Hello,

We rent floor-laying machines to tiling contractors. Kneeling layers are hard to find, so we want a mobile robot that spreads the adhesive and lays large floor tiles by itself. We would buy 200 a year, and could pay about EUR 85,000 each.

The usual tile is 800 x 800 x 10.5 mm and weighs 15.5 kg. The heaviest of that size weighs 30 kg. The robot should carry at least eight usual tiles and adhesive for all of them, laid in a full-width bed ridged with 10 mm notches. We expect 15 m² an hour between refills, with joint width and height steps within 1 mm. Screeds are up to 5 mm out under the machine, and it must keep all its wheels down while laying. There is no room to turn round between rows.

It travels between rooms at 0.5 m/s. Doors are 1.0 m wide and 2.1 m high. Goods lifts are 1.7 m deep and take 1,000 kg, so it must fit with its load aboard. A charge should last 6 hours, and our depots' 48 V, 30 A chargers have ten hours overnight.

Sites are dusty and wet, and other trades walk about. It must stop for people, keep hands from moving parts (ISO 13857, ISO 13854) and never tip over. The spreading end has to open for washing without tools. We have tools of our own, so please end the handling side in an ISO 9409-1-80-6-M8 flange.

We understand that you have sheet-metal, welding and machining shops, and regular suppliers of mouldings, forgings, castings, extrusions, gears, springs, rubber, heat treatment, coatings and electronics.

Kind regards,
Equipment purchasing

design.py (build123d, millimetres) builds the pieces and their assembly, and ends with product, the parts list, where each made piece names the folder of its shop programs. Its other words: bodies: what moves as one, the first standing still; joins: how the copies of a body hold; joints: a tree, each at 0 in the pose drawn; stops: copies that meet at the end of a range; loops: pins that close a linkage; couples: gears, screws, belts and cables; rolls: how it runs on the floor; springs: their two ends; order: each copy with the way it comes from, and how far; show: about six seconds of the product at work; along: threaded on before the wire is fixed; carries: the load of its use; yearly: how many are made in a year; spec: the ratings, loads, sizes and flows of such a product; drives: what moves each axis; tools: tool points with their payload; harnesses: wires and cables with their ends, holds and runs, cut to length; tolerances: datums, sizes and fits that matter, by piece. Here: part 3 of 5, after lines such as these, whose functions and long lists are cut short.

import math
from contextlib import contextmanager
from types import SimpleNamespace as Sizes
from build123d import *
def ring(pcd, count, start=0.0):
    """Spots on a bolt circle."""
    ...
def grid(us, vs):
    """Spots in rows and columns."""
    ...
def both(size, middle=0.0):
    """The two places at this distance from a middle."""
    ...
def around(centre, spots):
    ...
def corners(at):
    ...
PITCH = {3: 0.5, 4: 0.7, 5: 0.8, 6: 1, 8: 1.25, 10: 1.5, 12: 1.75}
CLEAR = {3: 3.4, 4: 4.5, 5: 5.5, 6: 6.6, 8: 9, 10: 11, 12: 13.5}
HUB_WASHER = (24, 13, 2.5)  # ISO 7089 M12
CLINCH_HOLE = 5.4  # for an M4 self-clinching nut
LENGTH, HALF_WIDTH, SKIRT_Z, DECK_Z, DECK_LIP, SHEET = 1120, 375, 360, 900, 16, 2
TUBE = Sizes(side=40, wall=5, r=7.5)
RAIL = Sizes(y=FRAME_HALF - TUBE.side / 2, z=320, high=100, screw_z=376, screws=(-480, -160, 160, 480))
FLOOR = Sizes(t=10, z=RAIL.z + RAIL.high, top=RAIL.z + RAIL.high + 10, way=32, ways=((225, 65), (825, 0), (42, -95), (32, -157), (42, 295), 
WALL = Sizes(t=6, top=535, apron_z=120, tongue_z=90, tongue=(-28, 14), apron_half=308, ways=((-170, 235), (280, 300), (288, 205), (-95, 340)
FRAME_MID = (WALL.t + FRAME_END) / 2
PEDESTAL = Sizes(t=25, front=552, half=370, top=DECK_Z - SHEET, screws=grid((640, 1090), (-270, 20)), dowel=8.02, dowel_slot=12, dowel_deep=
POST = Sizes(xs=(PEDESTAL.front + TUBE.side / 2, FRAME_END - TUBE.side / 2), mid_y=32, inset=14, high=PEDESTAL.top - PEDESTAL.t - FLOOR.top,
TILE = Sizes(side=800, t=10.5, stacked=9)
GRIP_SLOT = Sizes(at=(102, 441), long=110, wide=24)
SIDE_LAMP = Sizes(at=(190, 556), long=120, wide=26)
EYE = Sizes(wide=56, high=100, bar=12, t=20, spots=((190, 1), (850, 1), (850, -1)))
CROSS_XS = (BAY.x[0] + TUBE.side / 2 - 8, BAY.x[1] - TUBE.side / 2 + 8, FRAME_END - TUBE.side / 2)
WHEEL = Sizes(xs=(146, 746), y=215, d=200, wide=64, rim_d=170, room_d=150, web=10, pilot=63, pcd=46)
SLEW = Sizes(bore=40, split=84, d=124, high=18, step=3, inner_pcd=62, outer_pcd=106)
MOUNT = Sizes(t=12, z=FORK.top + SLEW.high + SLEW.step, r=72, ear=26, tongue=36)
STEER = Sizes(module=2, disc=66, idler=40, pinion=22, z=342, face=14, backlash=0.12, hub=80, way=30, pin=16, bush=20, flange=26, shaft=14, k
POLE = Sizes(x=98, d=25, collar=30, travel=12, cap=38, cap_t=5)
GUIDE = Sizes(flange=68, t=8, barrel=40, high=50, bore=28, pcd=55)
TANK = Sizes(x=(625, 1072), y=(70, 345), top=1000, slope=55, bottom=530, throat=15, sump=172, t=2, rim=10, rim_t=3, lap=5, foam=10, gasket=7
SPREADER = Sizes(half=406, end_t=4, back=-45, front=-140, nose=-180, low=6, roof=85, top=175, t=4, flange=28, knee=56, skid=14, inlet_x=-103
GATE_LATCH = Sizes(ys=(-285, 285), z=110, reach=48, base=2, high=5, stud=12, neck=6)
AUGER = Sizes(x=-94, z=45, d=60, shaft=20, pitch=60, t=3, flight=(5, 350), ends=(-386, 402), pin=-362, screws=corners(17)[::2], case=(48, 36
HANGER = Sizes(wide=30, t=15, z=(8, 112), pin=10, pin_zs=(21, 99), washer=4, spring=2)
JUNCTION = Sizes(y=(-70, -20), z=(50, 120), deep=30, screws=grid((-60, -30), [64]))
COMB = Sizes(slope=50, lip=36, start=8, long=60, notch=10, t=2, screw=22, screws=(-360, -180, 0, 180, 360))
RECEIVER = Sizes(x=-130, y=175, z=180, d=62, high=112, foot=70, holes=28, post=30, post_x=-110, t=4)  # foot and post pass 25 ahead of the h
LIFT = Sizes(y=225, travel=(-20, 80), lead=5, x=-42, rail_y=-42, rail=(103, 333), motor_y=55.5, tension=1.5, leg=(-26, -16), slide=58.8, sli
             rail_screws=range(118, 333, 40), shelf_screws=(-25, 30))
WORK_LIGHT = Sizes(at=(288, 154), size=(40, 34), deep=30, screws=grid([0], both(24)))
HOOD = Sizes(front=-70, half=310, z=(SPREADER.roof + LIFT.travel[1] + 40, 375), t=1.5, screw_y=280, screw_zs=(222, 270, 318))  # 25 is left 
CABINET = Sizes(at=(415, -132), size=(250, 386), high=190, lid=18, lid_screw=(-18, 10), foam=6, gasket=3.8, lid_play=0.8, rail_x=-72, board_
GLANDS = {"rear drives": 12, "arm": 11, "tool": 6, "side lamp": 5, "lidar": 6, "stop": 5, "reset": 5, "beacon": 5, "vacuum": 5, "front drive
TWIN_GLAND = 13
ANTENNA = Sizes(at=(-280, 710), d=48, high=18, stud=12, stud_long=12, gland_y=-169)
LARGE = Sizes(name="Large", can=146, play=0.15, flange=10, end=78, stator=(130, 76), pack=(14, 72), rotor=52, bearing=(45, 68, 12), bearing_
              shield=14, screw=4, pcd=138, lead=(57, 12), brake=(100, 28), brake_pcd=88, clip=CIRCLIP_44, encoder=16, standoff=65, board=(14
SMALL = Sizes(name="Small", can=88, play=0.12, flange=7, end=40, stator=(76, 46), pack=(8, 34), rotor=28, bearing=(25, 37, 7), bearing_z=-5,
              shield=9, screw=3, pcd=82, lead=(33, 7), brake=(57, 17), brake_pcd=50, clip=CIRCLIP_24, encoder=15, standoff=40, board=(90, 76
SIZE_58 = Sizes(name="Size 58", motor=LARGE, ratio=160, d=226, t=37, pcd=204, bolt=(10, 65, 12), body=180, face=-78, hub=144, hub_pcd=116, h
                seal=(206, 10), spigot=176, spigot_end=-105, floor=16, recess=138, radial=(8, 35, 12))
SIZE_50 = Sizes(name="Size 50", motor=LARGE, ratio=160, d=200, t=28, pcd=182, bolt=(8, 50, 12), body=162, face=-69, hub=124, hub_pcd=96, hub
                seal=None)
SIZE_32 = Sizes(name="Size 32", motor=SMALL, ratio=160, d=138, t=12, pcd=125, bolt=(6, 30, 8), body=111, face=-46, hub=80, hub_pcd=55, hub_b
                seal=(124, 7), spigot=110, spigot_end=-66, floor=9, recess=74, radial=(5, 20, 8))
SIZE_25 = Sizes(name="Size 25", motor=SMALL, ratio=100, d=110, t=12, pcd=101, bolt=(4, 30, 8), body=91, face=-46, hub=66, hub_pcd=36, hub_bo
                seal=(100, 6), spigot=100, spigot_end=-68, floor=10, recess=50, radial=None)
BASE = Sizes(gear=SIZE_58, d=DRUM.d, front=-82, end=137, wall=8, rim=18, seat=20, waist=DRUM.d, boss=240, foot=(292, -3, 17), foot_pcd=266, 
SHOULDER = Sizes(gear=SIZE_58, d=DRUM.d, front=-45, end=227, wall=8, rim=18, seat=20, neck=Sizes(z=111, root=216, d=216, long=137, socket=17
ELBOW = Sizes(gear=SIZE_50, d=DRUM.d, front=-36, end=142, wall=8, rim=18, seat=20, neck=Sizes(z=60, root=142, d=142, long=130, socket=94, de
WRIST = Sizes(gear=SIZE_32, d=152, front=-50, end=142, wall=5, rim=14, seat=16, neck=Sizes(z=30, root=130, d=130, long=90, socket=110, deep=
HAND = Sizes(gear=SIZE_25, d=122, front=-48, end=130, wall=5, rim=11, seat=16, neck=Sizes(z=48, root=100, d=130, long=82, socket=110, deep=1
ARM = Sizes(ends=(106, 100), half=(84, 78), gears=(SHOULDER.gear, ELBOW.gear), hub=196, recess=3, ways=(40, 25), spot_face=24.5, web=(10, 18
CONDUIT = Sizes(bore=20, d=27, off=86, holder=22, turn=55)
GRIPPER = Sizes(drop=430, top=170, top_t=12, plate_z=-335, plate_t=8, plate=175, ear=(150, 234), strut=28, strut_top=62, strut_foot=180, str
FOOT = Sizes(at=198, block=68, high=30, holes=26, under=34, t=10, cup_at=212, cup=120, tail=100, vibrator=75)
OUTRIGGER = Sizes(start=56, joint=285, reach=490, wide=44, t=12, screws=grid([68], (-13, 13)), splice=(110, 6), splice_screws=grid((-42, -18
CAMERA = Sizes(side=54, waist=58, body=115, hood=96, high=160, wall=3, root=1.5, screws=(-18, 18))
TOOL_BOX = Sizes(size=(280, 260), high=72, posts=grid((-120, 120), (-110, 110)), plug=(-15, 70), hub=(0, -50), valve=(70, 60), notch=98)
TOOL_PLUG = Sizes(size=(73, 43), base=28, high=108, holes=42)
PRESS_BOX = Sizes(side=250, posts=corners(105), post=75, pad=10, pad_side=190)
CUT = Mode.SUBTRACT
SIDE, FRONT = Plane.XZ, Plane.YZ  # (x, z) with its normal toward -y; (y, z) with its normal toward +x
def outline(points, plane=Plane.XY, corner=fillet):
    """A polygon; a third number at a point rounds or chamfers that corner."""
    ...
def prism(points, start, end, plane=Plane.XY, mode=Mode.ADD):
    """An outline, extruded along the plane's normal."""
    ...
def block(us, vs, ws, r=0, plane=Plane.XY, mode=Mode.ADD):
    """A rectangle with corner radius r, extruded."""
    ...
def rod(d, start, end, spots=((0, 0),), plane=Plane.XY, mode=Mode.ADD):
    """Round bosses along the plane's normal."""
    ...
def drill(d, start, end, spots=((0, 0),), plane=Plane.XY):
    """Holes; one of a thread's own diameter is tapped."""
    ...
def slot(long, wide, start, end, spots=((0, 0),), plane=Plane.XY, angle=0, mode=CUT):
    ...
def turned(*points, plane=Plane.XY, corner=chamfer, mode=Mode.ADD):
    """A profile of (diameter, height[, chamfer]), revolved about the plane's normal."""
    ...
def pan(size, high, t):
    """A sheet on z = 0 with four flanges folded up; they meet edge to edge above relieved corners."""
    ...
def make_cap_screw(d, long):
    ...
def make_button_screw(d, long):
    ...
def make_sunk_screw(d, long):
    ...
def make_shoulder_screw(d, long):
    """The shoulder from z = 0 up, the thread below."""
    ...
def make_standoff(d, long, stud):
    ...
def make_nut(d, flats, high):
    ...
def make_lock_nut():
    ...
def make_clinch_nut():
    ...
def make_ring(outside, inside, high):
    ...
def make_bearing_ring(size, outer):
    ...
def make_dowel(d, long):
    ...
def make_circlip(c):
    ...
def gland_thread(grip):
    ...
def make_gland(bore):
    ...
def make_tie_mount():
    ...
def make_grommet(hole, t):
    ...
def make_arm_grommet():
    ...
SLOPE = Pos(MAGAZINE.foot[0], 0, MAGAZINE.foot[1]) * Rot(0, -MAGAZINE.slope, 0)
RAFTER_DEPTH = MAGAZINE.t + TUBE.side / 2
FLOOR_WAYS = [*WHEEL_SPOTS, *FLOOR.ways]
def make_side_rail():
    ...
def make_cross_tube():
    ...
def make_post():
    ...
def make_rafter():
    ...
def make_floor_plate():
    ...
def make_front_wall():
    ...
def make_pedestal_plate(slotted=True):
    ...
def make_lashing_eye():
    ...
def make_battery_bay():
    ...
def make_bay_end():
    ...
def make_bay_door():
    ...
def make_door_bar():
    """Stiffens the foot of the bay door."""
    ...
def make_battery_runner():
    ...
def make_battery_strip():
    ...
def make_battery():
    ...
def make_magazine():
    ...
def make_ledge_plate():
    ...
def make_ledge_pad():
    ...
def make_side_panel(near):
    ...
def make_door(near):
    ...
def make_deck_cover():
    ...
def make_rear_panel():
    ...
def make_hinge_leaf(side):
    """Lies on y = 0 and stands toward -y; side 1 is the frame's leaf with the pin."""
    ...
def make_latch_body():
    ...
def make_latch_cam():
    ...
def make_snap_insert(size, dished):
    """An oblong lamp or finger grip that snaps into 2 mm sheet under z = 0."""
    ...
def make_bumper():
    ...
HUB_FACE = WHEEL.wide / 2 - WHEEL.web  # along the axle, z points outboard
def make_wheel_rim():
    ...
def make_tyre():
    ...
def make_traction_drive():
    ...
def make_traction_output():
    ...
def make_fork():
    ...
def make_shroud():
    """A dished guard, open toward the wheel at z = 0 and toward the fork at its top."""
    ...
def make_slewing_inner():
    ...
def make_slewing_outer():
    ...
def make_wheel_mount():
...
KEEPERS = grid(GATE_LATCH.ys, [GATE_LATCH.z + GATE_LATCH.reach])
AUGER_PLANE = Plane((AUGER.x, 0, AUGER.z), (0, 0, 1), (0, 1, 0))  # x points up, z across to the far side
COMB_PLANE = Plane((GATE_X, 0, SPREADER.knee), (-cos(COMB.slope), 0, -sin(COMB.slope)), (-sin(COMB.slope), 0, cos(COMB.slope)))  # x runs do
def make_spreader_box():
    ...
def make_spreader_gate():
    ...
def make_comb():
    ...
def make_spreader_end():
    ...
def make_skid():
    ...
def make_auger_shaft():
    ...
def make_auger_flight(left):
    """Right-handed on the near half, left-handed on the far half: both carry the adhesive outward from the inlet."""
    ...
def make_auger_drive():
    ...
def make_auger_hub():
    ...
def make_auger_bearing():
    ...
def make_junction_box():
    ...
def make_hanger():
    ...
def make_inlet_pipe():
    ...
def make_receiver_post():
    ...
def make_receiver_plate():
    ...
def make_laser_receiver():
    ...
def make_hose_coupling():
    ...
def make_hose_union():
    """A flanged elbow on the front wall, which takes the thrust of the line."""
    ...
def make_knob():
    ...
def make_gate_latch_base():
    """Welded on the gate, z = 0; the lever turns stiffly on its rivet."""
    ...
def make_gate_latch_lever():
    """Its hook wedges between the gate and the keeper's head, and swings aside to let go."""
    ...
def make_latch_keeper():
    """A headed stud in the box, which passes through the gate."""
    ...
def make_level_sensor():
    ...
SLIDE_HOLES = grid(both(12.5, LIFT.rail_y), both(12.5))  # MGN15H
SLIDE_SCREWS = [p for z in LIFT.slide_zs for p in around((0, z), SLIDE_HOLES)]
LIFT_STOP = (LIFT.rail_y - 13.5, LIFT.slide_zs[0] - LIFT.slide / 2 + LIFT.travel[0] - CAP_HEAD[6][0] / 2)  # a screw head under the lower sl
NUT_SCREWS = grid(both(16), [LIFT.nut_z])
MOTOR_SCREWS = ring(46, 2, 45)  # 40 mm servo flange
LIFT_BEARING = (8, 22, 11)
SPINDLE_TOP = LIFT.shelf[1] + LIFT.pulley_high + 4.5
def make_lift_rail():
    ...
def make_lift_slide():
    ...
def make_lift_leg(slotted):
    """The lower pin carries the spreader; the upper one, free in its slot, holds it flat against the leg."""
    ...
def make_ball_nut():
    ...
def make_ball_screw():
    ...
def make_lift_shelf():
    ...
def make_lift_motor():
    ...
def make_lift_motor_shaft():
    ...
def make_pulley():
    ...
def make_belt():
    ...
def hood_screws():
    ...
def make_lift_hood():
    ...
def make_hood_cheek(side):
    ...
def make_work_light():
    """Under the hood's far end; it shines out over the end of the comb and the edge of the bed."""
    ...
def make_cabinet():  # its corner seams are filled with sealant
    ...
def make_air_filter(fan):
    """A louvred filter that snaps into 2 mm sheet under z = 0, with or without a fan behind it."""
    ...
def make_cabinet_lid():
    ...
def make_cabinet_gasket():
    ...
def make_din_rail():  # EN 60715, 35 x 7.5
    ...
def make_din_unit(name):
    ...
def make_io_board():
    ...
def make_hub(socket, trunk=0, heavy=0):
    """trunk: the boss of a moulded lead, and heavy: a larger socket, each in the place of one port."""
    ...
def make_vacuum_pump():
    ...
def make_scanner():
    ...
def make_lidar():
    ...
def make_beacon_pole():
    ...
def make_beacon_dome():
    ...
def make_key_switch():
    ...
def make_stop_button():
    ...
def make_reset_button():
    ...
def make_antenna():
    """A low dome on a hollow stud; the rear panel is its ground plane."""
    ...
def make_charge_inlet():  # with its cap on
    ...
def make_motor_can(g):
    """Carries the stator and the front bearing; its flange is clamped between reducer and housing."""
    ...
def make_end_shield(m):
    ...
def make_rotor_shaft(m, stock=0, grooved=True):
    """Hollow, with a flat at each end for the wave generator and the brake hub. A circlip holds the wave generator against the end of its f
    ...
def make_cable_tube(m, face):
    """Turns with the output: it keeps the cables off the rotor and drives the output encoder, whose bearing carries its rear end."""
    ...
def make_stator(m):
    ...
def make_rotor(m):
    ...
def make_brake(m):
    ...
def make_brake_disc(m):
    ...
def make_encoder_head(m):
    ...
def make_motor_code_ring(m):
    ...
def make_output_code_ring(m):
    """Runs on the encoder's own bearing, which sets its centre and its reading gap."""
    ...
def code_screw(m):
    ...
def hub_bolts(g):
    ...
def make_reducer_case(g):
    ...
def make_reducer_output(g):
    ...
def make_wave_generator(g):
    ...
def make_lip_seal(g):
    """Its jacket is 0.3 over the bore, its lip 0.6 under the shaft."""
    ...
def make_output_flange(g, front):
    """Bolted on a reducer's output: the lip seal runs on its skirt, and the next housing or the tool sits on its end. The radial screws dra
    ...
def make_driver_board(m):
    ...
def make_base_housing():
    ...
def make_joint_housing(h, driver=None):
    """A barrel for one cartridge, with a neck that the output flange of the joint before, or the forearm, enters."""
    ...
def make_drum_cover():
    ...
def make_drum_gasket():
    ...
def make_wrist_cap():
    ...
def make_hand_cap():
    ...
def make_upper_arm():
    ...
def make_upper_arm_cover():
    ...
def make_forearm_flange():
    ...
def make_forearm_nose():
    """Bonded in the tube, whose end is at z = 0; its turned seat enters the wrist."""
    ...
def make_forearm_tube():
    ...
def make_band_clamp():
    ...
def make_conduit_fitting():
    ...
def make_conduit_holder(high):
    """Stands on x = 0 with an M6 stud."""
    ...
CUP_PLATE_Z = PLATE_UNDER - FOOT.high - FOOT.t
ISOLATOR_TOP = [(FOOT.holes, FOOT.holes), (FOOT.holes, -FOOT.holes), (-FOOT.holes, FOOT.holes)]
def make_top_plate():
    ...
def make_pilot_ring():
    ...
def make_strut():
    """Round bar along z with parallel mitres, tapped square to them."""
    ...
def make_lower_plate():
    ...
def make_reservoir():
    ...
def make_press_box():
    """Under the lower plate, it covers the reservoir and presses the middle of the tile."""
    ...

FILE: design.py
def make_press_pad():
    with BuildPart() as part:
        block(both(PRESS_BOX.pad_side / 2), both(PRESS_BOX.pad_side / 2), (0, PRESS_BOX.pad), 10)
    return part.part


def make_tool_box():
    with BuildPart() as part:
        pan(TOOL_BOX.size, TOOL_BOX.high, SHEET)
        drill(CLEAR[4], 0, SHEET, TOOL_BOX.posts)
        plug = (TOOL_BOX.plug[0], -TOOL_BOX.plug[1])
        block(both(26, plug[0]), both(15, plug[1]), (0, SHEET), 3, mode=CUT)
        drill(CLINCH_HOLE, 0, SHEET, around(plug, grid(both(TOOL_PLUG.holes), [0])))
        for plane, half in ((SIDE, TOOL_BOX.size[1] / 2), (FRONT, TOOL_BOX.size[0] / 2)):
            for at in both(TOOL_BOX.notch):
                block(both(14, at), (TOOL_BOX.high - 16, TOOL_BOX.high + 8), both(half), 5, plane, CUT)  # cable ways
    return part.part


def make_cup_plate():
    """Lies along the diagonal, +x outward, its origin under the isolator."""
    tip = FOOT.block / math.sqrt(2)
    with BuildPart() as part:
        prism([(tip, 0, 6), (0, tip, 6), (-22, 26, 6), (-FOOT.tail, 26, 6), (-FOOT.tail, -26, 6), (-22, -26, 6), (0, -tip, 6)], 0, FOOT.t)
        drill(CLEAR[6], 0, FOOT.t, grid([0], both(FOOT.under)))
        drill(10, 0, FOOT.t, [((FOOT.cup_at - FOOT.at) * math.sqrt(2), 0)])
        drill(4, 0, FOOT.t, grid([-FOOT.vibrator], both(20)))
    return part.part


def make_isolator():
    with BuildPart() as part:
        block(both(FOOT.block / 2), both(FOOT.block / 2), (0, FOOT.high), 4)
        drill(6, FOOT.high - 10, FOOT.high, ISOLATOR_TOP)
        drill(6, 0, 12, ring(2 * FOOT.under, 2, 135))
    return part.part


def make_vibrator():
    with BuildPart() as part:
        block(both(14), (0, 26), both(25), 6, FRONT)
        block(both(8), both(25), (0, 4), 3)
        drill(CLEAR[4], 0, 4, grid([0], both(20)))
    return part.part


def make_cup_holder():
    """The cup's aluminium back, with its stem, M10 stud and side port."""
    high = CUP_PLATE_Z + GRIPPER.drop
    with BuildPart() as part:
        turned((0, 8), (FOOT.cup - 4, 8), (FOOT.cup - 4, 13), (FOOT.cup - 30, 19), (40, 22), (40, high, 2), (10, high), (10, high + FOOT.t - 0.5), (0, high + FOOT.t - 0.5))
        drill(6, 8, 40)
        drill(4, -20, 0, [(0, 36)], FRONT)
    return part.part


def make_cup_lip():
    with BuildPart() as part:
        turned((FOOT.cup - 16, 0), (FOOT.cup, 0), (FOOT.cup, 3), (FOOT.cup - 4, 8), (FOOT.cup - 30, 8))
    return part.part


def make_outrigger():
    o = OUTRIGGER
    with BuildPart() as part:
        block((o.start, o.joint - 2), both(o.wide / 2), (0, o.t), 5)
        drill(CLEAR[6], 0, o.t, o.screws)
        drill(6, 0, o.t, around((o.joint, 0), o.splice_screws[:2]))
    return part.part


def make_outrigger_tip():
    o = OUTRIGGER
    with BuildPart() as part:
        block((o.joint + 2, o.reach + CAMERA.side / 2), both(o.wide / 2), (0, o.t), 5)
        drill(6, 0, o.t, around((o.joint, 0), o.splice_screws[2:]))
        drill(CLEAR[4], 0, o.t, around((o.reach, 0), grid(CAMERA.screws, [0])))
        drill(18, 0, o.t, [(o.reach, 0)])
    return part.part


def make_outrigger_splice():
    """Its slots let the camera be set over the tile's corner."""
    o, (long, t) = OUTRIGGER, OUTRIGGER.splice
    with BuildPart() as part:
        block(both(long / 2), both(o.wide / 2), (-t, 0), 5)
        drill(CLEAR[6], -t, 0, o.splice_screws[:2])
        slot(CLEAR[6] + 6, CLEAR[6], -t, 0, o.splice_screws[2:])
    return part.part


def make_camera_housing():
    """A square tube with a flared hood, hanging from z = 0."""
    c = CAMERA
    square = lambda side, z, inset: outline([(*p, 5 - inset) for p in corners(side / 2 - inset)], Plane.XY.offset(z))
    with BuildPart() as part:
        for inset, mode in ((0, Mode.ADD), (c.wall, CUT)):
            rows = ((c.side, -inset), (c.waist, -c.body - inset / 4), (c.hood - 0.3, 8 - c.high - inset / 4), (c.hood, -c.high))
            loft([square(*row, inset) for row in rows], ruled=True, mode=mode)
            fillet(part.faces().filter_by(Axis.Z).sort_by_distance((0, 0, -inset))[0].edges(), c.root + c.wall - inset)
        drill(CLEAR[4], -c.wall, 0, grid(c.screws, [0]))
        drill(18, -c.wall, 0)
    return part.part


def make_camera():
    with BuildPart() as part:
        block(both(23), both(20), (-60, 0), 5)
        chamfer(part.edges().group_by(Axis.Z)[-1], 1)
        turned((0, -60), (22, -60), (22, -104, 2), (0, -104))
        rod(9, -110, -60, [(-17, 0)])  # the projector, whose lines cross both edges of the tile and its neighbours
        drill(4, -9, 0, grid(CAMERA.screws, [0]))
    return part.part


def make_camera_light():
    half = CAMERA.hood / 2 - CAMERA.wall - 0.13
    with BuildPart() as part:
        block(both(half), both(half), (0, 6), 5)
        drill(56, 0, 6)
    return part.part


def make_ranger():
    """Looks at the held tile: it finds the top of the stack, and reads the pressing force from how far the isolators give."""
    with BuildPart() as part:
        block(both(22), both(14), (0, 70), 3)
        block(both(36), both(14), (0, 4), 3)
        block(both(18), (10, 44), (30, 70), 3)
        drill(CLEAR[4], 0, 4, grid(both(30), [0]))
    return part.part


def make_valve_block():
    with BuildPart() as part:
        block(both(30), both(20), (0, 30), 3)
        block(both(44), both(12), (0, 4), 3)
        drill(CLEAR[4], 0, 4, grid(both(38), [0]))
    return part.part


def make_tool_socket():
    """The flanged base of the rectangular connector on the gripper's box, with a sprung catch on each long side."""
    (a, b), base = (side / 2 for side in TOOL_PLUG.size), TOOL_PLUG.base
    with BuildPart() as part:
        block(both(TOOL_PLUG.holes + 6), both(b), (0, 4), 4)
        block(both(a), both(b), (0, base), 4)
        block(both(25), both(14), (-6, 0), 3)
        for side in (-1, 1):
            prism([(side * (b + y), base + z) for y, z in ((-1, -12), (2, -12), (2, 9), (0.8, 9), (0.1, 5), (0.8, 5), (0.8, -8), (-1, -8))], *both(14), FRONT)
        drill(CLEAR[4], 0, 4, grid(both(TOOL_PLUG.holes), [0]))
    return part.part


def make_tool_plug():
    (a, b), base = (side / 2 for side in TOOL_PLUG.size), TOOL_PLUG.base
    with BuildPart() as part:
        block(both(a), both(b), (base, TOOL_PLUG.high - 10), 5)
        block(both(16), both(b + 0.7), (base, base + 5))
        rod(36, base, TOOL_PLUG.high)
    return part.part


def make_tile():
    with BuildPart() as part:
        Box(TILE.side, TILE.side, TILE.t, align=(Align.CENTER, Align.CENTER, Align.MIN))
    return part.part


# ---------------------------------------------------------------- Parts list
STEEL, THIN_STEEL, STAINLESS, ALU, ALU_SHEET, CAST = "mild steel S235", "steel DC01", "stainless steel 304", "aluminium 6061-T6", "aluminium 5052-H32", "aluminium A356"
BLUE, BLUE_PLASTIC, GREY, PALE, ARM_GREY, BLACK, BRIGHT = "#2fa8dc paint", "#2fa8dc plastic", "#85858a paint", "#a5a39e paint", "#5b5c62 paint", "black plastic", "aluminium"
PIECES, MAKERS = {}, {}


def made(name, material, finish, maker, *sizes, **words):
    PIECES[name] = {"folder": name.lower().replace(" ", "_"), "material": material, "finish": finish, **words}
    MAKERS[name] = lambda: maker(*sizes)


def bought(name, what, material, finish, grams, maker, *sizes, **words):
    PIECES[name] = {"bought": what, "material": material, "finish": finish, "grams": grams, **words}
    MAKERS[name] = lambda: maker(*sizes)


def standard(name, what, maker, *sizes):
    PIECES[name] = {"bought": what}
    MAKERS[name] = lambda: maker(*sizes)


def threads(d, start, end, spots=((0, 0),), plane=Plane.XY, male=False, pitch=None):
    point = lambda spot, w: [round(c, 3) for c in plane.from_local_coords((*spot, w))]
    return [{"male": male, "d": d, "pitch": pitch or PITCH[d], "from": point(spot, start), "to": point(spot, end)} for spot in spots]


def standoff(d, long, stud):
    name = f"Standoff M{d}x{long}"
    bought(name, f"hexagon standoff M{d} x {long}, male and female", "steel", "zinc steel", round(d * d * long / 45), make_standoff, d, long, stud,
           threads=threads(d, 0, -stud, male=True) + threads(d, long, long - 10))
    return name


made("Side rail", STEEL, GREY, make_side_rail)
made("Cross tube", STEEL, GREY, make_cross_tube)
made("Post", STEEL, GREY, make_post)
made("Rafter", STEEL, GREY, make_rafter)
made("Floor plate", STEEL, GREY, make_floor_plate)
made("Front wall", STEEL, GREY, make_front_wall)
made("Pedestal plate", STEEL, GREY, make_pedestal_plate)
made("Lashing eye", STEEL, "#e0a526 paint", make_lashing_eye)
made("Battery bay", STEEL, GREY, make_battery_bay)
made("Bay end", STEEL, GREY, make_bay_end)
made("Bay door", THIN_STEEL, GREY, make_bay_door)
made("Door bar", STEEL, "zinc steel", make_door_bar)
made("Battery runner", "acetal (POM)", "white plastic", make_battery_runner)
bought("Battery strip", "self-adhesive nylon slide strip 15 x 2.5, 500 long", "PA6", "white plastic", 21, make_battery_strip)
made("Magazine", STEEL, GREY, make_magazine)
made("Ledge plate", STEEL, GREY, make_ledge_plate)
made("Ledge pad", "rubber NR", "black rubber", make_ledge_pad)
made("Near panel", THIN_STEEL, BLUE, make_side_panel, True)
made("Far panel", THIN_STEEL, BLUE, make_side_panel, False)
made("Near door", THIN_STEEL, BLUE, make_door, True)
made("Far door", THIN_STEEL, BLUE, make_door, False)
made("Deck cover", THIN_STEEL, BLUE, make_deck_cover)
made("Rear panel", THIN_STEEL, BLUE, make_rear_panel)
bought("Hinge frame leaf", "surface hinge 50 x 44, 110 degrees", "zinc", "black paint", 30, make_hinge_leaf, 1)
bought("Hinge door leaf", "surface hinge 50 x 44, 110 degrees", "zinc", "black paint", 25, make_hinge_leaf, -1)
bought("Latch body", "quarter-turn cam latch 22", "zinc", "dark grey paint", 50, make_latch_body, threads=threads(22, 0, -8, male=True, pitch=1.5))
bought("Latch cam", "quarter-turn cam latch 22", "zinc", "chrome", 40, make_latch_cam)
bought("Finger grip", "snap-in recessed grip 110 x 24", "PA6", "#10283c plastic", 12, make_snap_insert, GRIP_SLOT, True)
bought("Side lamp", "snap-in amber LED marker lamp 24 V 1 W", "PC", "#e8a020 plastic", 30, make_snap_insert, SIDE_LAMP, False)
bought("Bumper", "self-adhesive rubber bumper 34 x 5", "rubber", "#9a928c plastic", 5, make_bumper)

made("Wheel rim", ALU, BRIGHT, make_wheel_rim)
bought("Tyre", "polyurethane tyre band 200 x 64, bore 170", "TPU", "#2a2622 plastic", 660, make_tyre)
TRACTION_UNIT = "wheel drive: servo 48 V 400 W with driver, encoder and brake, planetary gearbox 45:1 on taper rollers"
bought("Traction drive", TRACTION_UNIT, "steel", "black paint", 5400, make_traction_drive)
bought("Traction output", TRACTION_UNIT, "steel", "steel", 340, make_traction_output, threads=threads(8, HUB_FACE, HUB_FACE - 13, ring(WHEEL.pcd, 5)))
made("Fork", STEEL, GREY, make_fork)
made("Shroud", "ABS", "#a5a39e plastic", make_shroud)
bought("Slewing inner ring", "crossed roller slewing bearing 40 x 124 x 21", "steel", "steel", 560, make_slewing_inner)
bought("Slewing outer ring", "crossed roller slewing bearing 40 x 124 x 21", "steel", "steel", 880, make_slewing_outer, threads=threads(6, SLEW.step + SLEW.high, SLEW.step, ring(SLEW.outer_pcd, 6)))
made("Wheel mount", STEEL, "zinc steel", make_wheel_mount)
made("Steering disc", "steel C45", "blackened steel", make_steering_gear, STEER.disc)
made("Idler gear", "steel C45", "blackened steel", make_steering_gear, STEER.idler)
made("Steering pinion", "steel C45", "blackened steel", make_steering_gear, STEER.pinion)
bought("Idler bush", "flanged sintered bronze bush 16 x 20 x 25", "bronze", "bronze", 23, make_idler_bush)
bought("Idler pin", "shoulder screw ISO 7379 16 x 25", "steel", "blackened steel", 88, make_shoulder_screw, STEER.pin, 25, threads=threads(12, 0, -18, male=True))
bought("End washer", "mudguard washer 5.3 x 20 x 2", "steel", "zinc steel", 4, make_ring, 20, 5.3, 2)
STEERING_UNIT = "servo 48 V 200 W with driver and absolute encoder, planetary gearbox 50:1"
bought("Steering drive", STEERING_UNIT, "steel", "black paint", 2100, make_steering_drive, threads=threads(5, 0, -10, ring(STEER.pcd, 4, 45)))
bought("Steering shaft", STEERING_UNIT, "steel", "steel", 100, make_steering_shaft, threads=threads(5, GEAR_TOP - MOUNT.z - 0.5, GEAR_TOP - MOUNT.z - 12.5))
made("Guide pole", "alloy steel 42CrMo4", "steel", make_guide_pole)
made("Guide sleeve", "free-cutting steel 11SMnPb30", "zinc steel", make_guide_sleeve)
bought("Guide bush", "wrapped PTFE-lined bush 25 x 28 x 50", "bronze", "bronze", 46, make_ring, GUIDE.bore + 0.07, POLE.d, GUIDE.high)
made("Pole cap", STEEL, "zinc steel", make_pole_cap)
made("Wheel spring", "spring steel", "blackened steel", make_wheel_spring)

made("Tank shell", STAINLESS, "stainless steel", make_tank_shell)
made("Tank back", STAINLESS, "stainless steel", make_tank_back)
made("Tank end", STAINLESS, "stainless steel", make_tank_end)
made("Tank ear", STAINLESS, "stainless steel", make_tank_ear)
made("Tank outlet", STAINLESS, "stainless steel", make_throat_frame, 0, TANK.rim_t)

made("Tank gasket", "foam", "black rubber", make_throat_frame, TANK.lap, TANK.foam)
made("Tank grid", STAINLESS, "stainless steel", make_tank_grid)
bought("Grid screw", "socket cap screw ISO 4762 M6 x 16, stainless", "stainless steel", "stainless steel", 6, make_cap_screw, 6, 16, threads=threads(6, 0, -16, male=True))
made("Tank lid", STAINLESS, "stainless steel", make_tank_lid)
PUMP_UNIT = "open-throat progressive cavity mortar pump 12 l/min with feed screw, pressure sensor and 6 bar relief valve, gear servo 48 V 750 W with driver"
bought("Adhesive pump", PUMP_UNIT, "stainless steel", "stainless steel", 22000, make_pump)
bought("Pump rotor", PUMP_UNIT, "stainless steel", "chrome", 2500, make_pump_rotor)
made("Feed pipe", STAINLESS, "stainless steel", make_feed_pipe)

made("Spreader box", STAINLESS, "stainless steel", make_spreader_box)
made("Spreader gate", STAINLESS, "stainless steel", make_spreader_gate)
made("Spreader end", STAINLESS, "stainless steel", make_spreader_end)
made("Comb", STAINLESS, "stainless steel", make_comb)
made("Inlet pipe", STAINLESS, "stainless steel", make_inlet_pipe)
made("Receiver post", STAINLESS, "stainless steel", make_receiver_post)
made("Receiver plate", STAINLESS, "stainless steel", make_receiver_plate)
made("Hanger", STAINLESS, "stainless steel", make_hanger)
made("Skid", STAINLESS, "stainless steel", make_skid)
made("Auger shaft", STAINLESS, "stainless steel", make_auger_shaft)
for hand in ("Right", "Left"):
    bought(f"{hand} flight", f"rolled conveyor flighting 60 x 20 x 3, pitch 60, {hand.lower()} hand, stainless", "stainless steel", "stainless steel", 345, make_auger_flight, hand == "Left")
AUGER_UNIT = "wash-down servo 48 V 100 W with driver, sealed right-angle gearbox 30:1 with hollow output"
bought("Auger drive", AUGER_UNIT, "stainless steel", "stainless steel", 1150, make_auger_drive, threads=threads(5, -SPREADER.half, 10 - SPREADER.half, AUGER.screws))
bought("Auger hub", AUGER_UNIT, "stainless steel", "stainless steel", 110, make_auger_hub)
bought("Auger bearing", "sealed plain end bearing 20, tapped oval flange", "stainless steel", "stainless steel", 190, make_auger_bearing, threads=threads(5, SPREADER.half, SPREADER.half - 10, AUGER.screws))
bought("Junction box", "wash-down CANopen box, 48 V in, one drive port and four fused 24 V sensor ports", "PA6", BLACK, 170, make_junction_box, threads=threads(4, SPREADER.back, SPREADER.back + 8, JUNCTION.screws, FRONT))
bought("Laser receiver", "machine laser receiver 24 V 2 W, CAN", "aluminium", "#4c5654 paint", 450, make_laser_receiver)
bought("Hose coupling", "lever hose coupling 38 mm with compression end", "aluminium", BRIGHT, 260, make_hose_coupling)
bought("Hose union", "flanged bulkhead elbow 38 mm with compression end and hose socket", "stainless steel", "stainless steel", 1100, make_hose_union)
bought("Gate knob", "knurled knob screw M6, stainless", "stainless steel", "stainless steel", 45, make_knob, threads=threads(6, 0, -12, male=True))
bought("Weld nut", "weld nut DIN 929 M6, stainless", "stainless steel", "stainless steel", 3, make_nut, 6, 11, 5, threads=threads(6, 0, 5))
bought("Gate latch base", "weld-on swing hook latch 70, stainless", "stainless steel", "stainless steel", 14, make_gate_latch_base)
bought("Gate latch lever", "weld-on swing hook latch 70, stainless", "stainless steel", "stainless steel", 38, make_gate_latch_lever)
bought("Latch keeper", "headed keeper stud M6, stainless", "stainless steel", "stainless steel", 8, make_latch_keeper, threads=threads(6, 0, -10, male=True))
bought("Level sensor", "capacitive level sensor M12, 24 V", "stainless steel", "stainless steel", 35, make_level_sensor, threads=threads(12, 0, -8.5, male=True, pitch=1.5))
bought("Lift rail", "profile rail guide MGN15H, 230 long, two preloaded blocks", "steel", "steel", 245, make_lift_rail)
bought("Lift slide", "profile rail guide MGN15H, 230 long, two preloaded blocks", "steel", "steel", 92, make_lift_slide, threads=threads(3, LIFT.leg[1], LIFT.leg[1] + 5, SLIDE_HOLES, FRONT))
bought("Ball screw", "ball screw 1205 with block nut", "steel", "steel", 140, make_ball_screw, threads=threads(8, SPINDLE_TOP, LIFT.shelf[1] + LIFT.pulley_high, male=True))
bought("Ball nut", "ball screw 1205 with block nut", "steel", "steel", 250, make_ball_nut)
bought("Lift bearing inner", "double-row angular contact bearing 30/8", "steel", "steel", 7, make_bearing_ring, LIFT_BEARING, False)
bought("Lift bearing outer", "double-row angular contact bearing 30/8", "steel", "steel", 13, make_bearing_ring, LIFT_BEARING, True)
bought("Lift motor", "servo 48 V 100 W with driver, absolute encoder and brake", "steel", "black paint", 700, make_lift_motor, threads=threads(4, 0, -8, MOTOR_SCREWS))
bought("Lift motor shaft", "servo 48 V 100 W with driver, absolute encoder and brake", "steel", "steel", 20, make_lift_motor_shaft)
bought("Pulley", "toothed pulley 3M, 20 teeth, bore 8, with hub", "aluminium", BRIGHT, 11, make_pulley, threads=threads(3, 8, 4, [(0, LIFT.set_screw_z)], FRONT))
bought("Set screw", "cup point set screw M3 x 4", "steel", "blackened steel", 0.2, make_dowel, 3, 4, threads=threads(3, 4, 0, male=True))
bought("Lift belt", "toothed belt 3M, 171 x 9", "rubber", "black rubber", 4, make_belt)
standard("Screw nut", "ISO4035 M8", make_nut, 8, 13, 4)
made("Pinned leg", STAINLESS, "stainless steel", make_lift_leg, False)
made("Slotted leg", STAINLESS, "stainless steel", make_lift_leg, True)
bought("Pivot pin", "shoulder screw ISO 7379 10 x 20, stainless", "stainless steel", "stainless steel", 28, make_shoulder_screw, HANGER.pin, 20, threads=threads(8, 0, -13, male=True))
bought("Pivot washer", "self-lubricating thrust washer 10 x 28 x 4", "bronze", "bronze", 18, make_ring, 28, HANGER.pin + 0.1, HANGER.washer)
bought("Disc spring pair", "two disc springs DIN 2093 B 20 in series, 2.7 free, 650 N at 2.0", "stainless steel", "stainless steel", 3, make_ring, 20, HANGER.pin + 0.2, HANGER.spring)
made("Lift shelf", ALU, BRIGHT, make_lift_shelf)
made("Lift hood", STAINLESS, "stainless steel", make_lift_hood)
made("Near cheek", STAINLESS, "stainless steel", make_hood_cheek, -1)
made("Far cheek", STAINLESS, "stainless steel", make_hood_cheek, 1)
bought("Work light", "LED work light 24 V 10 W", "aluminium", "#f4efc8 plastic", 180, make_work_light)

bought("Battery", "lithium-ion battery 48 V 243 Ah with protection, thermistors, 50 A fuse, main relay and a charge socket fused 40 A", "steel", "black paint", 101000, make_battery)
made("Cabinet", THIN_STEEL, PALE, make_cabinet)
made("Cabinet lid", THIN_STEEL, PALE, make_cabinet_lid)
made("Cabinet gasket", "foam", "black rubber", make_cabinet_gasket)
bought("Lid washer", "self-adhesive nylon washer 4.3 x 12 x 0.8", "PA6", "white plastic", 0.1, make_ring, 12, 4.3, CABINET.lid_play)
bought("DIN rail", "top-hat rail 35 x 7.5", "steel", "zinc steel", 125, make_din_rail)
bought("Main breaker", "DC circuit breaker, one pole of 40 A and one of 10 A, with return terminals, rail clip", "PA6", "white plastic", 260, make_din_unit, "Main breaker")
bought("Contactor", "DC contactor 80 A with precharge stage and mirror contact, coil 24 V, rail clip", "PA6", "#404040 plastic", 650, make_din_unit, "Contactor")
bought("Converter", "fused converter 48 V to 24 V 240 W, rail clip", "aluminium", BRIGHT, 760, make_din_unit, "Converter")
bought("Safety relay", "configurable safety relay 24 V: four two-channel inputs, monitored reset, contactor feedback and field switching, rail clip", "PA6", "#e8c820 plastic", 290, make_din_unit, "Safety relay")
bought("Computer", "fanless vision and motion computer 24 V 40 W with WLAN and three CAN channels, rail clip", "aluminium", "black paint", 1100, make_din_unit, "Computer")
made("IO board", "FR4", "green plastic", make_io_board)
bought("Cabinet fan", "snap-in filter fan 24 V 3 W, 35 m3/h", "ABS", "#c8c8c4 plastic", 150, make_air_filter, True)
bought("Cabinet filter", "snap-in outlet filter 92 x 92", "ABS", "#c8c8c4 plastic", 45, make_air_filter, False)
bought("Drive hub", "distribution box 48 V with terminated CAN repeater and moulded lead: eight M12 power ports fused 12 A, one M23 fused 20 A", "PA6", "#e06a20 plastic", 380, make_hub, 16, 20, 23)
bought("Safety hub", "passive distribution box 24 V with moulded lead, nine M8 ports", "PA6", "#e8c820 plastic", 240, make_hub, 11, 16)
bought("Sensor hub", "CANopen input and output box 24 V with terminator, ten M8 ports, its outputs limited to 2 A", "PA6", "#e8c820 plastic", 260, make_hub, 11)
bought("Vacuum pump", "diaphragm vacuum pump 24 V 40 W on rubber feet, with filter", "aluminium", BRIGHT, 1500, make_vacuum_pump)
bought("Corner scanner", "miniature safety laser scanner 24 V 3 W, two OSSD outputs, switchable fields", "aluminium", PALE, 190, make_scanner, threads=threads(8, 0, 7, male=True))
bought("Safety lidar", "safety laser scanner 24 V 5 W, two OSSD outputs, switchable fields", "aluminium", "#e8c820 paint", 900, make_lidar)
bought("Beacon pole", "green LED beacon 24 V 3 W on a pole", "aluminium", GREY, 300, make_beacon_pole, threads=threads(20, 0, -18, male=True, pitch=1.5))
bought("Beacon dome", "green LED beacon 24 V 3 W on a pole", "PC", "#30e0a0 plastic", 60, make_beacon_dome)
bought("Stop button", "emergency stop button 22 mm, two channels", "PA6", "#d02020 plastic", 70, make_stop_button, threads=threads(22, 0, -14, male=True, pitch=1.5))
bought("Reset button", "blue push button 22 mm, 24 V", "PA6", "#2050c0 plastic", 45, make_reset_button, threads=threads(22, 0, -14, male=True, pitch=1.5))
bought("Charge inlet", "flanged charging socket 60 V 50 A with sealing cap", "PA6", BLACK, 130, make_charge_inlet)
bought("Antenna", "sealed panel-mount WLAN antenna 2.4 and 5 GHz, M12 stud, with coax lead", "ASA", BLACK, 45, make_antenna, threads=threads(ANTENNA.stud, 0, -ANTENNA.stud_long, male=True, pitch=1.5))
bought("Key switch", "key switch 22 mm, on and off, 48 V 2 A", "PA6", "chrome", 80, make_key_switch, threads=threads(22, 0, -14, male=True, pitch=1.5))
bought("Ring nut", "ring nut M22 x 1.5", "PA6", BLACK, 4, make_nut, 22, 28, 6, threads=threads(22, 0, 6, pitch=1.5))
for grip in sorted(set(GLANDS.values())):
    size = gland_thread(grip)
    bought(f"Gland {grip}", f"cable gland M{size} for {grip} mm", "PA6", BLACK, size // 3, make_gland, grip, threads=threads(size, 0, -7, male=True, pitch=1.5))
    bought(f"Gland nut M{size}", f"lock nut M{size} x 1.5", "PA6", BLACK, 1, make_nut, size, size + 5, 4, threads=threads(size, 0, 4, pitch=1.5))
bought(f"Gland {TWIN_GLAND}", "cable gland M20 with a twin seal for 2 x 6 mm", "PA6", BLACK, 6, make_gland, TWIN_GLAND, threads=threads(20, 0, -7, male=True, pitch=1.5))
bought("Tie mount", "self-adhesive cable tie mount 19 x 19", "PA6", BLACK, 1, make_tie_mount)
bought("Floor grommet", "rubber grommet 32 x 10", "rubber", "black rubber", 6, make_grommet, FLOOR.way, FLOOR.t)
bought("Wall grommet", "rubber grommet 26 x 6", "rubber", "black rubber", 4, make_grommet, WALL.way_d, WALL.t)
bought("Arm grommet", "slit membrane grommet 40", "rubber", "black rubber", 8, make_arm_grommet)
standard("Hub washer", "ISO7089 M12", make_ring, *HUB_WASHER)
standard("Clinch nut", "CLINCH M4", make_clinch_nut)
standard("Lock nut", "ISO10511 M4", make_lock_nut)
standard("Base dowel", "ISO2338 8x28", make_dowel, 8, 28)
standard("Tool dowel", "ISO2338 8x16", make_dowel, 8, 16)

for m, face, grams in ((LARGE, SIZE_50.face, (3100, 920, 45, 85, 900, 200, 110, 30)), (SMALL, SIZE_32.face, (470, 170, 8, 14, 190, 40, 35, 8))):
    unit = f"frameless motor {m.stator[0]} mm, 48 V, {m.torque} Nm at {m.amps} A and {m.rpm} rpm"
    bought(f"{m.name} stator", unit, "steel", "copper", grams[0], make_stator, m)
    bought(f"{m.name} rotor", unit, "steel", "blackened steel", grams[1], make_rotor, m)
    unit = "ball bearing 6909 2RS, 45 x 68 x 12" if m is LARGE else "BEARING 6805"
    bought(f"{m.name} bearing inner", unit, "steel", "steel", grams[2], make_bearing_ring, m.bearing, False)
    bought(f"{m.name} bearing outer", unit, "steel", "steel", grams[3], make_bearing_ring, m.bearing, True)
    unit = f"spring-applied holding brake {m.brake[0]} mm, 48 V, {16 if m is LARGE else 3} Nm"
    bought(f"{m.name} brake", unit, "steel", "zinc steel", grams[4], make_brake, m)
    bought(f"{m.name} brake disc", unit, "steel", "blackened steel", grams[5], make_brake_disc, m)
    unit = f"dual absolute hollow-shaft encoder {m.brake[0]} mm with its own bearings, 19 bit, RS-485"
    bought(f"{m.name} encoder head", unit, "aluminium", "#20508c plastic", grams[6], make_encoder_head, m)
    bought(f"{m.name} motor code ring", unit, "steel", "steel", grams[7], make_motor_code_ring, m)
    bought(f"{m.name} output code ring", unit, "steel", "steel", grams[7], make_output_code_ring, m, threads=threads(3, m.tube[0] / 2 + 4, m.tube[0] / 2, [code_screw(m)], FRONT))
    made(f"{m.name} end shield", ALU, BRIGHT, make_end_shield, m)
    made(f"{m.name} rotor shaft", "alloy steel 42CrMo4", "steel", make_rotor_shaft, m)
    bought(f"{m.name} circlip", f"circlip DIN 471 {m.clip.d} x {m.clip.t}", "spring steel", "blackened steel", 7 if m is LARGE else 2, make_circlip, m.clip, flexible=True)
    made(f"{m.name} cable tube", ALU, BRIGHT, make_cable_tube, m, face)
    made(f"{m.name} driver board", "FR4", "green plastic", make_driver_board, m)
made("Shoulder cable tube", ALU, BRIGHT, make_cable_tube, LARGE, SIZE_58.face)
for g in (SIZE_58, SIZE_50, SIZE_32, SIZE_25):
    unit = f"hollow strain wave reducer {g.name.lower()}, {g.ratio}:1, crossed rollers at its output"
    bought(f"{g.name} reducer case", unit, "steel", "blackened steel", g.grams[0], make_reducer_case, g)
    bought(f"{g.name} flexspline", unit, "steel", "steel", g.grams[1], make_reducer_output, g, threads=threads(g.hub_bolt[0], g.face, g.face + 2 * g.hub_bolt[0], hub_bolts(g)))
    bought(f"{g.name} wave generator", unit, "steel", "steel", g.grams[2], make_wave_generator, g)
    if g.seal:
        bought(f"{g.name} lip seal", f"rotary lip seal {g.seal[0]} x {g.d} x {g.seal[1]}, made to size", "rubber NBR", "black rubber", g.d // 4, make_lip_seal, g)
    made(f"{g.name} motor can", ALU, BRIGHT, make_motor_can, g)
made("Turret flange", "aluminium 7075-T6", BRIGHT, make_output_flange, BASE.gear, BASE.front)
made("Wrist flange", "aluminium 7075-T6", BRIGHT, make_output_flange, SIZE_32, WRIST.front)
made("Tool flange", "aluminium 7075-T6", BRIGHT, make_output_flange, SIZE_25, HAND.front)
made("Base housing", CAST, ARM_GREY, make_base_housing)
made("Shoulder housing", CAST, ARM_GREY, make_joint_housing, SHOULDER, BASE.gear)
made("Elbow housing", CAST, ARM_GREY, make_joint_housing, ELBOW)
made("Wrist housing", CAST, ARM_GREY, make_joint_housing, WRIST, SIZE_32)
made("Hand housing", CAST, ARM_GREY, make_joint_housing, HAND, SIZE_32)
made("Drum cover", CAST, ARM_GREY, make_drum_cover)
made("Drum gasket", "rubber NBR", "black rubber", make_drum_gasket)
made("Wrist cap", "ABS", BLUE_PLASTIC, make_wrist_cap)
made("Hand cap", "ABS", BLUE_PLASTIC, make_hand_cap)
made("Upper arm", CAST, ARM_GREY, make_upper_arm)
made("Upper arm cover", ALU_SHEET, ARM_GREY, make_upper_arm_cover)
made("Forearm flange", ALU, ARM_GREY, make_forearm_flange)
made("Forearm tube", ALU, ARM_GREY, make_forearm_tube)
made("Forearm nose", ALU, ARM_GREY, make_forearm_nose)
bought("Band clamp", "worm-drive band clip 110 with conduit holder 27", "stainless steel", "stainless steel", 110, make_band_clamp)
bought("Conduit fitting", "straight fitting M25 for conduit 27", "PA6", BLACK, 16, make_conduit_fitting, threads=threads(25, 0, -8, male=True, pitch=1.5))
bought("Tall conduit holder", "conduit holder 27 on a long M6 stud", "PA6", BLACK, 25, make_conduit_holder, ARM.holder, threads=threads(6, 0, -7, plane=FRONT, male=True))
bought("Conduit holder", "conduit holder 27 on an M6 stud", "PA6", BLACK, 15, make_conduit_holder, CONDUIT.holder, threads=threads(6, 0, -7, plane=FRONT, male=True))

made("Top plate", ALU, BRIGHT, make_top_plate)
made("Pilot ring", ALU, BRIGHT, make_pilot_ring)
made("Strut", ALU, BRIGHT, make_strut)
made("Lower plate", ALU, BRIGHT, make_lower_plate)
made("Press box", ALU_SHEET, BRIGHT, make_press_box)
made("Press pad", "foam", "black rubber", make_press_pad)
made("Tool box", ALU_SHEET, PALE, make_tool_box)
made("Cup plate", ALU, BRIGHT, make_cup_plate)
made("Outrigger", ALU, BRIGHT, make_outrigger)
made("Outrigger tip", ALU, BRIGHT, make_outrigger_tip)
made("Outrigger splice", ALU, BRIGHT, make_outrigger_splice)
made("Camera housing", "ABS", "#a8a8a8 plastic", make_camera_housing)
bought("Isolator", "bonded rubber block mount 68 x 68 x 30 with steel faces", "steel", "black rubber", 230, make_isolator,
       threads=threads(6, FOOT.high, FOOT.high - 10, ISOLATOR_TOP) + threads(6, 0, 12, ring(2 * FOOT.under, 2, 135)))
bought("Vibrator", "enclosed vibration motor 24 V 15 W", "steel", BLACK, 220, make_vibrator)
bought("Cup holder", "flat suction cup 120 with stem and side port", "aluminium", BRIGHT, 200, make_cup_holder,
       threads=threads(10, CUP_PLATE_Z + GRIPPER.drop, CUP_PLATE_Z + GRIPPER.drop + FOOT.t - 0.5, male=True))
bought("Cup lip", "flat suction cup 120 with stem and side port", "rubber NBR", "black rubber", 35, make_cup_lip)
bought("Camera", "3D smart camera with laser line projector, for joint width and height step, 24 V 4 W, CAN", "aluminium", BLACK, 210, make_camera, threads=threads(4, 0, -9, grid(CAMERA.screws, [0])))
bought("Camera light", "square LED ring light 24 V 4 W", "PC", "white plastic", 50, make_camera_light)
bought("Laser ranger", "laser distance sensor with inclinometer 24 V 2 W", "aluminium", "#6f7c8c paint", 160, make_ranger)
bought("Reservoir", "vacuum reservoir 0.4 l with foot and push-in fitting", "aluminium", BRIGHT, 220, make_reservoir)
bought("Valve block", "vacuum manifold 24 V with check valve, normally closed vent and vacuum switch", "aluminium", BLACK, 200, make_valve_block)
bought("Tool socket", "rectangular connector base with one electric and one vacuum module, with leads", "PA6", BLACK, 90, make_tool_socket)
bought("Tool plug", "rectangular connector hood with conduit entry", "PA6", BLACK, 130, make_tool_plug)
bought("Tile", "porcelain floor tile 800 x 800 x 10.5", "ceramic", "#b3aaa4 paint", 15500, make_tile, prop=True)


# ---------------------------------------------------------------- Where each copy goes, in the order of assembly
PLACES, BODIES, STEPS = {}, {"chassis": []}, [[]]
JOINS, JOINTS, COUPLES, DRIVES, STOPS, SPRINGS, LOOPS, WHEELS = [], [], [], [], [], [], [], []
UP, DOWN, AHEAD, BEHIND, NEAR, FAR = (0, 0, 1), (0, 0, -1), (-1, 0, 0), (1, 0, 0), (0, -1, 0), (0, 1, 0)
FLIP = Rot(180, 0, 0)
SCREW_KINDS = {"Cap": ("ISO4762", make_cap_screw), "Button": ("ISO7380", make_button_screw), "Sunk": ("ISO10642", make_sunk_screw)}


def spot(frame, *point):
    return [round(c, 3) for c in (frame * Pos(*point)).position]


def way(frame, direction):
    return [round(c, 6) for c in (frame * Pos(*direction)).position - frame.position]


def copy(name, place, body):
    PLACES.setdefault(name, []).append(place)
    BODIES.setdefault(body, []).append(f"{name}-{len(PLACES[name])}")
    return BODIES[body][-1]


def step(copies, source, travel):
    """source: the way the copies come from, or a list of straight moves from their place outward."""
    approach = {} if not STEPS[-1] or not source else {"path": [list(move) for move in source]} if isinstance(next(iter(source)), tuple) else {"from": list(source), "travel": travel}
    STEPS[-1].append({"put": list(copies), **approach})
    return copies


def put(name, place, body="chassis", source=UP, travel=300, **joins):
    """Places a copy, gives it its step, and joins it: weld=[copies], glue=[copies] and so on."""
    new = step([copy(name, place, body)], source, travel)[0]
    JOINS.extend([new, other, how] for how, others in joins.items() for other in others)
    return new


def dress(host, steps=None):
    """Moves the last step to just after the one that puts the host."""
    for k, entry in enumerate(steps or STEPS[-1]):
        if host in entry.get("put", ()):
            (steps or STEPS[-1]).insert(k + 1, STEPS[-1].pop())
        elif "steps" in entry:
            dress(host, entry["steps"])


def screws(kind, d, long, face, spots=((0, 0),), body="chassis", travel=None):
    """Screws whose heads lie on the z = 0 plane of face, or of each of several faces. Those without a lock nut get medium-strength threadlocker."""
    name = f"{kind} screw M{d}x{long}"
    standard(name, f"{SCREW_KINDS[kind][0]} M{d}x{long}", SCREW_KINDS[kind][1], d, long)
    for frame in face if isinstance(face, list) else [face]:
        step([copy(name, frame * Pos(*at), body) for at in spots], way(frame, UP), travel or long + 5)


def nuts(name, face, spots, body="chassis", **joins):
    """Nuts that stand on the z = 0 plane of face."""
    for nut in step([copy(name, face * Pos(*at), body) for at in spots], way(face, UP), 12):
        JOINS.extend([nut, other, how] for how, other in joins.items())


@contextmanager
def aside(name, source, travel):
    """What is put within is built as a group first."""
    STEPS.append([])
    yield
    steps = STEPS.pop()
    first = not STEPS[-1]
    STEPS[-1].append({"group": name, "steps": steps})
    step([f"@{name}"], None if first else source, travel)


def joint(name, kind, on, moves, at, axis, span=None, **words):
    JOINTS.append({"name": name, "type": kind, "on": on, "moves": moves, "at": list(at), "axis": list(axis), **({"range": list(span)} if span else {}), **words})


def drive(name, by, rated, peak, speed, brake=True):
    DRIVES.append({"joint": name, "by": list(by), "rated": rated, "peak": peak, "speed": speed, "brake": brake})


def facing(plane, at, back=False):
    """A face for screws, parallel to the plane; with back it looks against the normal and keeps the plane's v, so its u is reversed."""
    return plane.offset(at).location * (Rot(0, 180, 0) if back else Pos())


def reversed_u(spots):
    return [(-u, v) for u, v in spots]


def weld_frame():
    """MAG fillets and flare grooves, in a jig."""
    floor = put("Floor plate", Pos(0, 0, FLOOR.z))
    rails = [put("Side rail", Pos(FRAME_MID, side * RAIL.y, RAIL.z + RAIL.high / 2) * Rot(0, 0, 90 + 90 * side), source=DOWN, weld=[floor]) for side in (-1, 1)]
    wall = put("Front wall", Pos(), source=AHEAD, weld=[floor, *rails])
    tubes = [put("Cross tube", Pos(x, 0, RAIL.z + TUBE.side / 2), source=DOWN, weld=rails) for x in CROSS_XS]
    posts = [put("Post", Pos(x, y, FLOOR.top + POST.high / 2) * Rot(0, 0, 90 * (y == RAIL.y)), weld=[floor]) for x, inset in zip(POST.xs, (POST.inset, 0)) for y in (*both(RAIL.y - inset), POST.mid_y)]
    for post, y in zip(posts, both(RAIL.y)):
        put("Rafter", SLOPE * Pos(0, y, -RAFTER_DEPTH), weld=[wall, post])
    put("Pedestal plate", Pos(0, 0, PEDESTAL.top - PEDESTAL.t), weld=posts)
    bay = put("Battery bay", Pos(), source=DOWN, weld=tubes[:2])
    put("Bay end", Pos(), source=NEAR, weld=[bay, rails[0]])
    for x, side in EYE.spots:
        put("Lashing eye", Pos(x, side * RAIL.y, RAIL.z), source=DOWN, weld=[rails[side > 0]])
    step([copy("Floor grommet", Pos(*at, FLOOR.z), "chassis") for at in FLOOR_WAYS], UP, 20)
    step([copy("Wall grommet", FRONT.location * Pos(*at), "chassis") for at in WALL.ways], AHEAD, 20)
    return floor


def fit_pulley(at, body):
    pulley = put("Pulley", at, body)
    put("Set screw", at * facing(FRONT, 4) * Pos(0, LIFT.set_screw_z), body, BEHIND, 20)
    return pulley


def fit_lift(side, y):
    name, at = f"{side} lift", Pos(0, y, 0)
    carriage, spindle, rotor = f"{side} carriage", f"{side} ball screw", f"{side} lift rotor"
    axis, motor_at = at * Pos(LIFT.x, 0, 0), at * Pos(LIFT.x, LIFT.motor_y, LIFT.shelf[0])
    low, top = LIFT.shelf
    put("Lift rail", at, source=AHEAD)
    screws("Cap", 3, 10, at * facing(FRONT, -5.5, True), reversed_u(grid([LIFT.rail_y], LIFT.rail_screws)))
    slides = [put("Lift slide", at * Pos(0, 0, z), carriage, DOWN, 150) for z in LIFT.slide_zs[::-1]]
    screws("Cap", 6, 8, at * facing(FRONT, 0, True), reversed_u([LIFT_STOP]))
    STOPS.append({"joint": name, "at": LIFT.travel[0], "between": [slides[-1], BODIES["chassis"][-1]]})
    leg = put("Pinned leg" if y < 0 else "Slotted leg", at, carriage, AHEAD)
    screws("Cap", 3, 14, at * facing(FRONT, LIFT.leg[0], True), reversed_u(SLIDE_SCREWS), carriage)
    with aside(f"{name} drive", AHEAD, 150):
        shelf = put("Lift shelf", at)
        seat = axis * Pos(0, 0, top - LIFT_BEARING[2])
        inner, outer = step([copy("Lift bearing inner", seat, spindle), copy("Lift bearing outer", seat, "chassis")], UP, 30)
        screw, nut = step([copy("Ball screw", axis, spindle), copy("Ball nut", at, carriage)], DOWN, 60)
        motor, shaft = step([copy("Lift motor", motor_at, "chassis"), copy("Lift motor shaft", motor_at, rotor)], DOWN, 60)
        screws("Cap", 4, 22, motor_at * Pos(0, 0, top - low), MOTOR_SCREWS)
        driven, driving = fit_pulley(axis * Pos(0, 0, top), spindle), fit_pulley(motor_at * Pos(0, 0, top - low), rotor)
        put("Screw nut", axis * Pos(0, 0, top + LIFT.pulley_high), spindle)
        belt = copy("Lift belt", axis * Pos(0, 0, top), "chassis")
        STEPS[-1].append({"put": [belt], "in_place": "wound"})  # an endless belt, slid on together with the motor's pulley
        JOINS.extend([[inner, screw, "press"], [outer, shelf, "glue"]])  # retaining compound
    screws("Cap", 6, 20, at * facing(FRONT, WALL.t), grid(LIFT.shelf_screws, [(low + top) / 2]))
    screws("Cap", 5, 40, at * facing(FRONT, LIFT.x - 16, True), NUT_SCREWS, carriage)
    joint(name, "slide", "chassis", carriage, spot(at, -8, LIFT.rail_y, sum(LIFT.slide_zs) / 2), UP, LIFT.travel)  # under 0 the comb stays level while the wheels cross a hump
    joint(spindle, "hinge", "chassis", spindle, spot(axis, 0, 0, top), UP)
    joint(rotor, "hinge", "chassis", rotor, spot(motor_at, 0, 0, 0), UP)
    COUPLES.append({"follows": spindle, "drive": name, "ratio": -360 / LIFT.lead, "between": [screw, nut], "unit": True})
    COUPLES.append({"follows": rotor, "drive": spindle, "between": [driving, driven], "belt": belt})
    drive(name, (motor, shaft), 360, 1080, 20)
    return leg


def fit_lifts():
    fit_lift("near", -LIFT.y)
    fit_lift("far", LIFT.y)
    put("Work light", Pos(0, *WORK_LIGHT.at), source=AHEAD)
    screws("Cap", 4, 10, facing(FRONT, -4, True), reversed_u(around(WORK_LIGHT.at, WORK_LIGHT.screws)))


def fit_hood():
    with aside("hood", AHEAD, 300):
        put("Lift hood", Pos())
        for name, side in (("Near cheek", -1), ("Far cheek", 1)):
            spots = grid([side * HOOD.screw_y], HOOD.screw_zs)
            with aside(name.lower(), BEHIND, 100):
                nuts("Clinch nut", facing(FRONT, HOOD.front + 2 * HOOD.t), spots, press=put(name, Pos()))
            screws("Button", 4, 6, facing(FRONT, HOOD.front, True), reversed_u(spots))
    screws("Button", 5, 10, facing(FRONT, HOOD.front, True), reversed_u(hood_screws()))


def fit_auger():
    """151 cm3 a turn at up to 100 rpm: each half carries over twice its share of the pump's flow."""
    at, outside = AUGER_PLANE.location, SPREADER.half + SPREADER.end_t
    with aside("auger set", DOWN, 200):
        shaft = put("Auger shaft", at, "auger")
        put("Right flight", at, "auger", NEAR, 420, weld=[shaft])
        put("Left flight", at, "auger", FAR, 420, weld=[shaft])
        motor, hub = step([copy("Auger drive", at, "spreader"), copy("Auger hub", at, "auger")], NEAR, 50)
        screws("Cap", 4, 35, at * facing(SIDE, 14), [(0, AUGER.pin)], "auger")
        nuts("Lock nut", at * facing(SIDE, -14, True), [(0, AUGER.pin)], "auger")
        put("Auger bearing", at, "spreader", FAR, 40)
    screws("Button", 5, 12, facing(AUGER_PLANE, outside), AUGER.screws, "spreader")
    screws("Button", 5, 12, facing(AUGER_PLANE, -outside, True), reversed_u(AUGER.screws), "spreader")
    joint("auger", "hinge", "spreader", "auger", spot(at, 0, 0, AUGER.ends[0]), FAR)
    drive("auger", (motor, hub), 8, 24, 600, brake=False)


def fit_gate():
    """With both knobs out and both hooks swung aside, the gate and its comb pull off by hand for washing."""
    s, body, face = SPREADER, "spreader", facing(FRONT, GATE_X, True)
    step([copy("Latch keeper", facing(FRONT, s.front, True) * Pos(*at), body) for at in reversed_u(KEEPERS)], AHEAD, 30)
    gate = put("Spreader gate", Pos(), body, AHEAD)
    step([copy("Gate knob", face * Pos(y, s.knob_z), body) for y in s.knobs], AHEAD, 80)
    for side, y in zip(("near", "far"), GATE_LATCH.ys):  # each latch is hooked on its keeper, and then welded to the gate
        at, hook = face * Pos(-y, GATE_LATCH.z), f"{side} gate latch"
        base, lever = step([copy("Gate latch base", at, body), copy("Gate latch lever", at, hook)], [(0, 20, 0), (-80, 0, 0)], None)
        JOINS.append([base, gate, "weld"])
        joint(hook, "hinge", body, hook, spot(at, 0, 0, GATE_LATCH.high), AHEAD, (0, 90), holds_by=[lever, base])
    put("Comb", COMB_PLANE.location, body, COMB_PLANE.z_dir)
    screws("Button", 4, 10, facing(COMB_PLANE, COMB.t), grid([COMB.screw], COMB.screws), body)
    nuts("Lock nut", facing(COMB_PLANE, -SHEET, True), grid([-COMB.screw], COMB.screws), body)

def fit_spreader():
    """TIG welded."""
    s, body = SPREADER, "spreader"
    with aside("spreader", AHEAD, 250):
        box = put("Spreader box", Pos(), body)
        nuts("Weld nut", facing(FRONT, s.front + s.t), grid(s.knobs, [s.knob_z]) + KEEPERS, body, weld=box)
        for side in (-1, 1):
            plate = put("Spreader end", Pos(0, side * (s.half + s.end_t / 2), 0), body, (0, side, 0), weld=[box])
            put("Skid", Pos(0, side * (s.half + 1.5 * s.end_t), 0), body, (0, side, 0), weld=[plate])
        for y in both(LIFT.y):
            put("Hanger", Pos(s.back + HANGER.t / 2, y, 0), body, BEHIND, weld=[box])
        inlet = put("Inlet pipe", Pos(s.inlet_x, 0, s.roof), body, weld=[box])
        for y in both(RECEIVER.y):
            post = put("Receiver post", Pos(RECEIVER.post_x, y, s.roof), body, weld=[box])
            put("Receiver plate", Pos(RECEIVER.x, y, RECEIVER.z), body, weld=[post])
        for y in s.sensors:
            put("Level sensor", Pos(s.inlet_x, y, s.roof), body)
            nuts("Gland nut M12", Pos(s.inlet_x, y, s.roof - s.t) * FLIP, [(0, 0)], body)
        put("Junction box", Pos(), body, BEHIND, 50)
        screws("Button", 4, 10, facing(FRONT, s.back - s.t, True), reversed_u(JUNCTION.screws), body)
        fit_auger()
        fit_gate()
        put("Hose coupling", Pos(s.inlet_x, 0, s.inlet_top), body, crimp=[inlet])
        for y in both(RECEIVER.y):
            put("Laser receiver", Pos(RECEIVER.x, y, RECEIVER.z), body)
            screws("Cap", 4, 10, Pos(RECEIVER.x, y, RECEIVER.z + 6), corners(RECEIVER.holes)[::2], body)
        wire_spreader()
    # The disc springs press hanger, washers and leg together, so that the comb can roll but not nod
    for name, x, source in (("Pivot washer", PIVOT_X, FAR), ("Pivot washer", LIFT.leg[1], BEHIND), ("Disc spring pair", LIFT.leg[1] + HANGER.washer, BEHIND), ("Pivot pin", PIVOT_X, BEHIND)):
        step([copy(name, facing(FRONT, x) * Pos(*at), body) for at in grid(both(LIFT.y), HANGER.pin_zs)], source, 40)
    # The lifts run together; they differ only by the few millimetres that level the comb
    joint("spreader roll", "hinge", "near carriage", body, (LIFT.leg[0], -LIFT.y, HANGER.pin_zs[0]), BEHIND, (-13, 13))
    LOOPS.append({"between": ["far carriage", body], "at": [LIFT.leg[0], LIFT.y, HANGER.pin_zs[0]], "axis": list(BEHIND), "type": "slot", "along": list(FAR)})


def wheel_frame(x, y):
    return Pos(x, y, 0) * Rot(0, 0, 180 * (y > 0))


def wheel_name(x, y):
    return f"{'front' if x == WHEEL.xs[0] else 'rear'} {'near' if y < 0 else 'far'}"
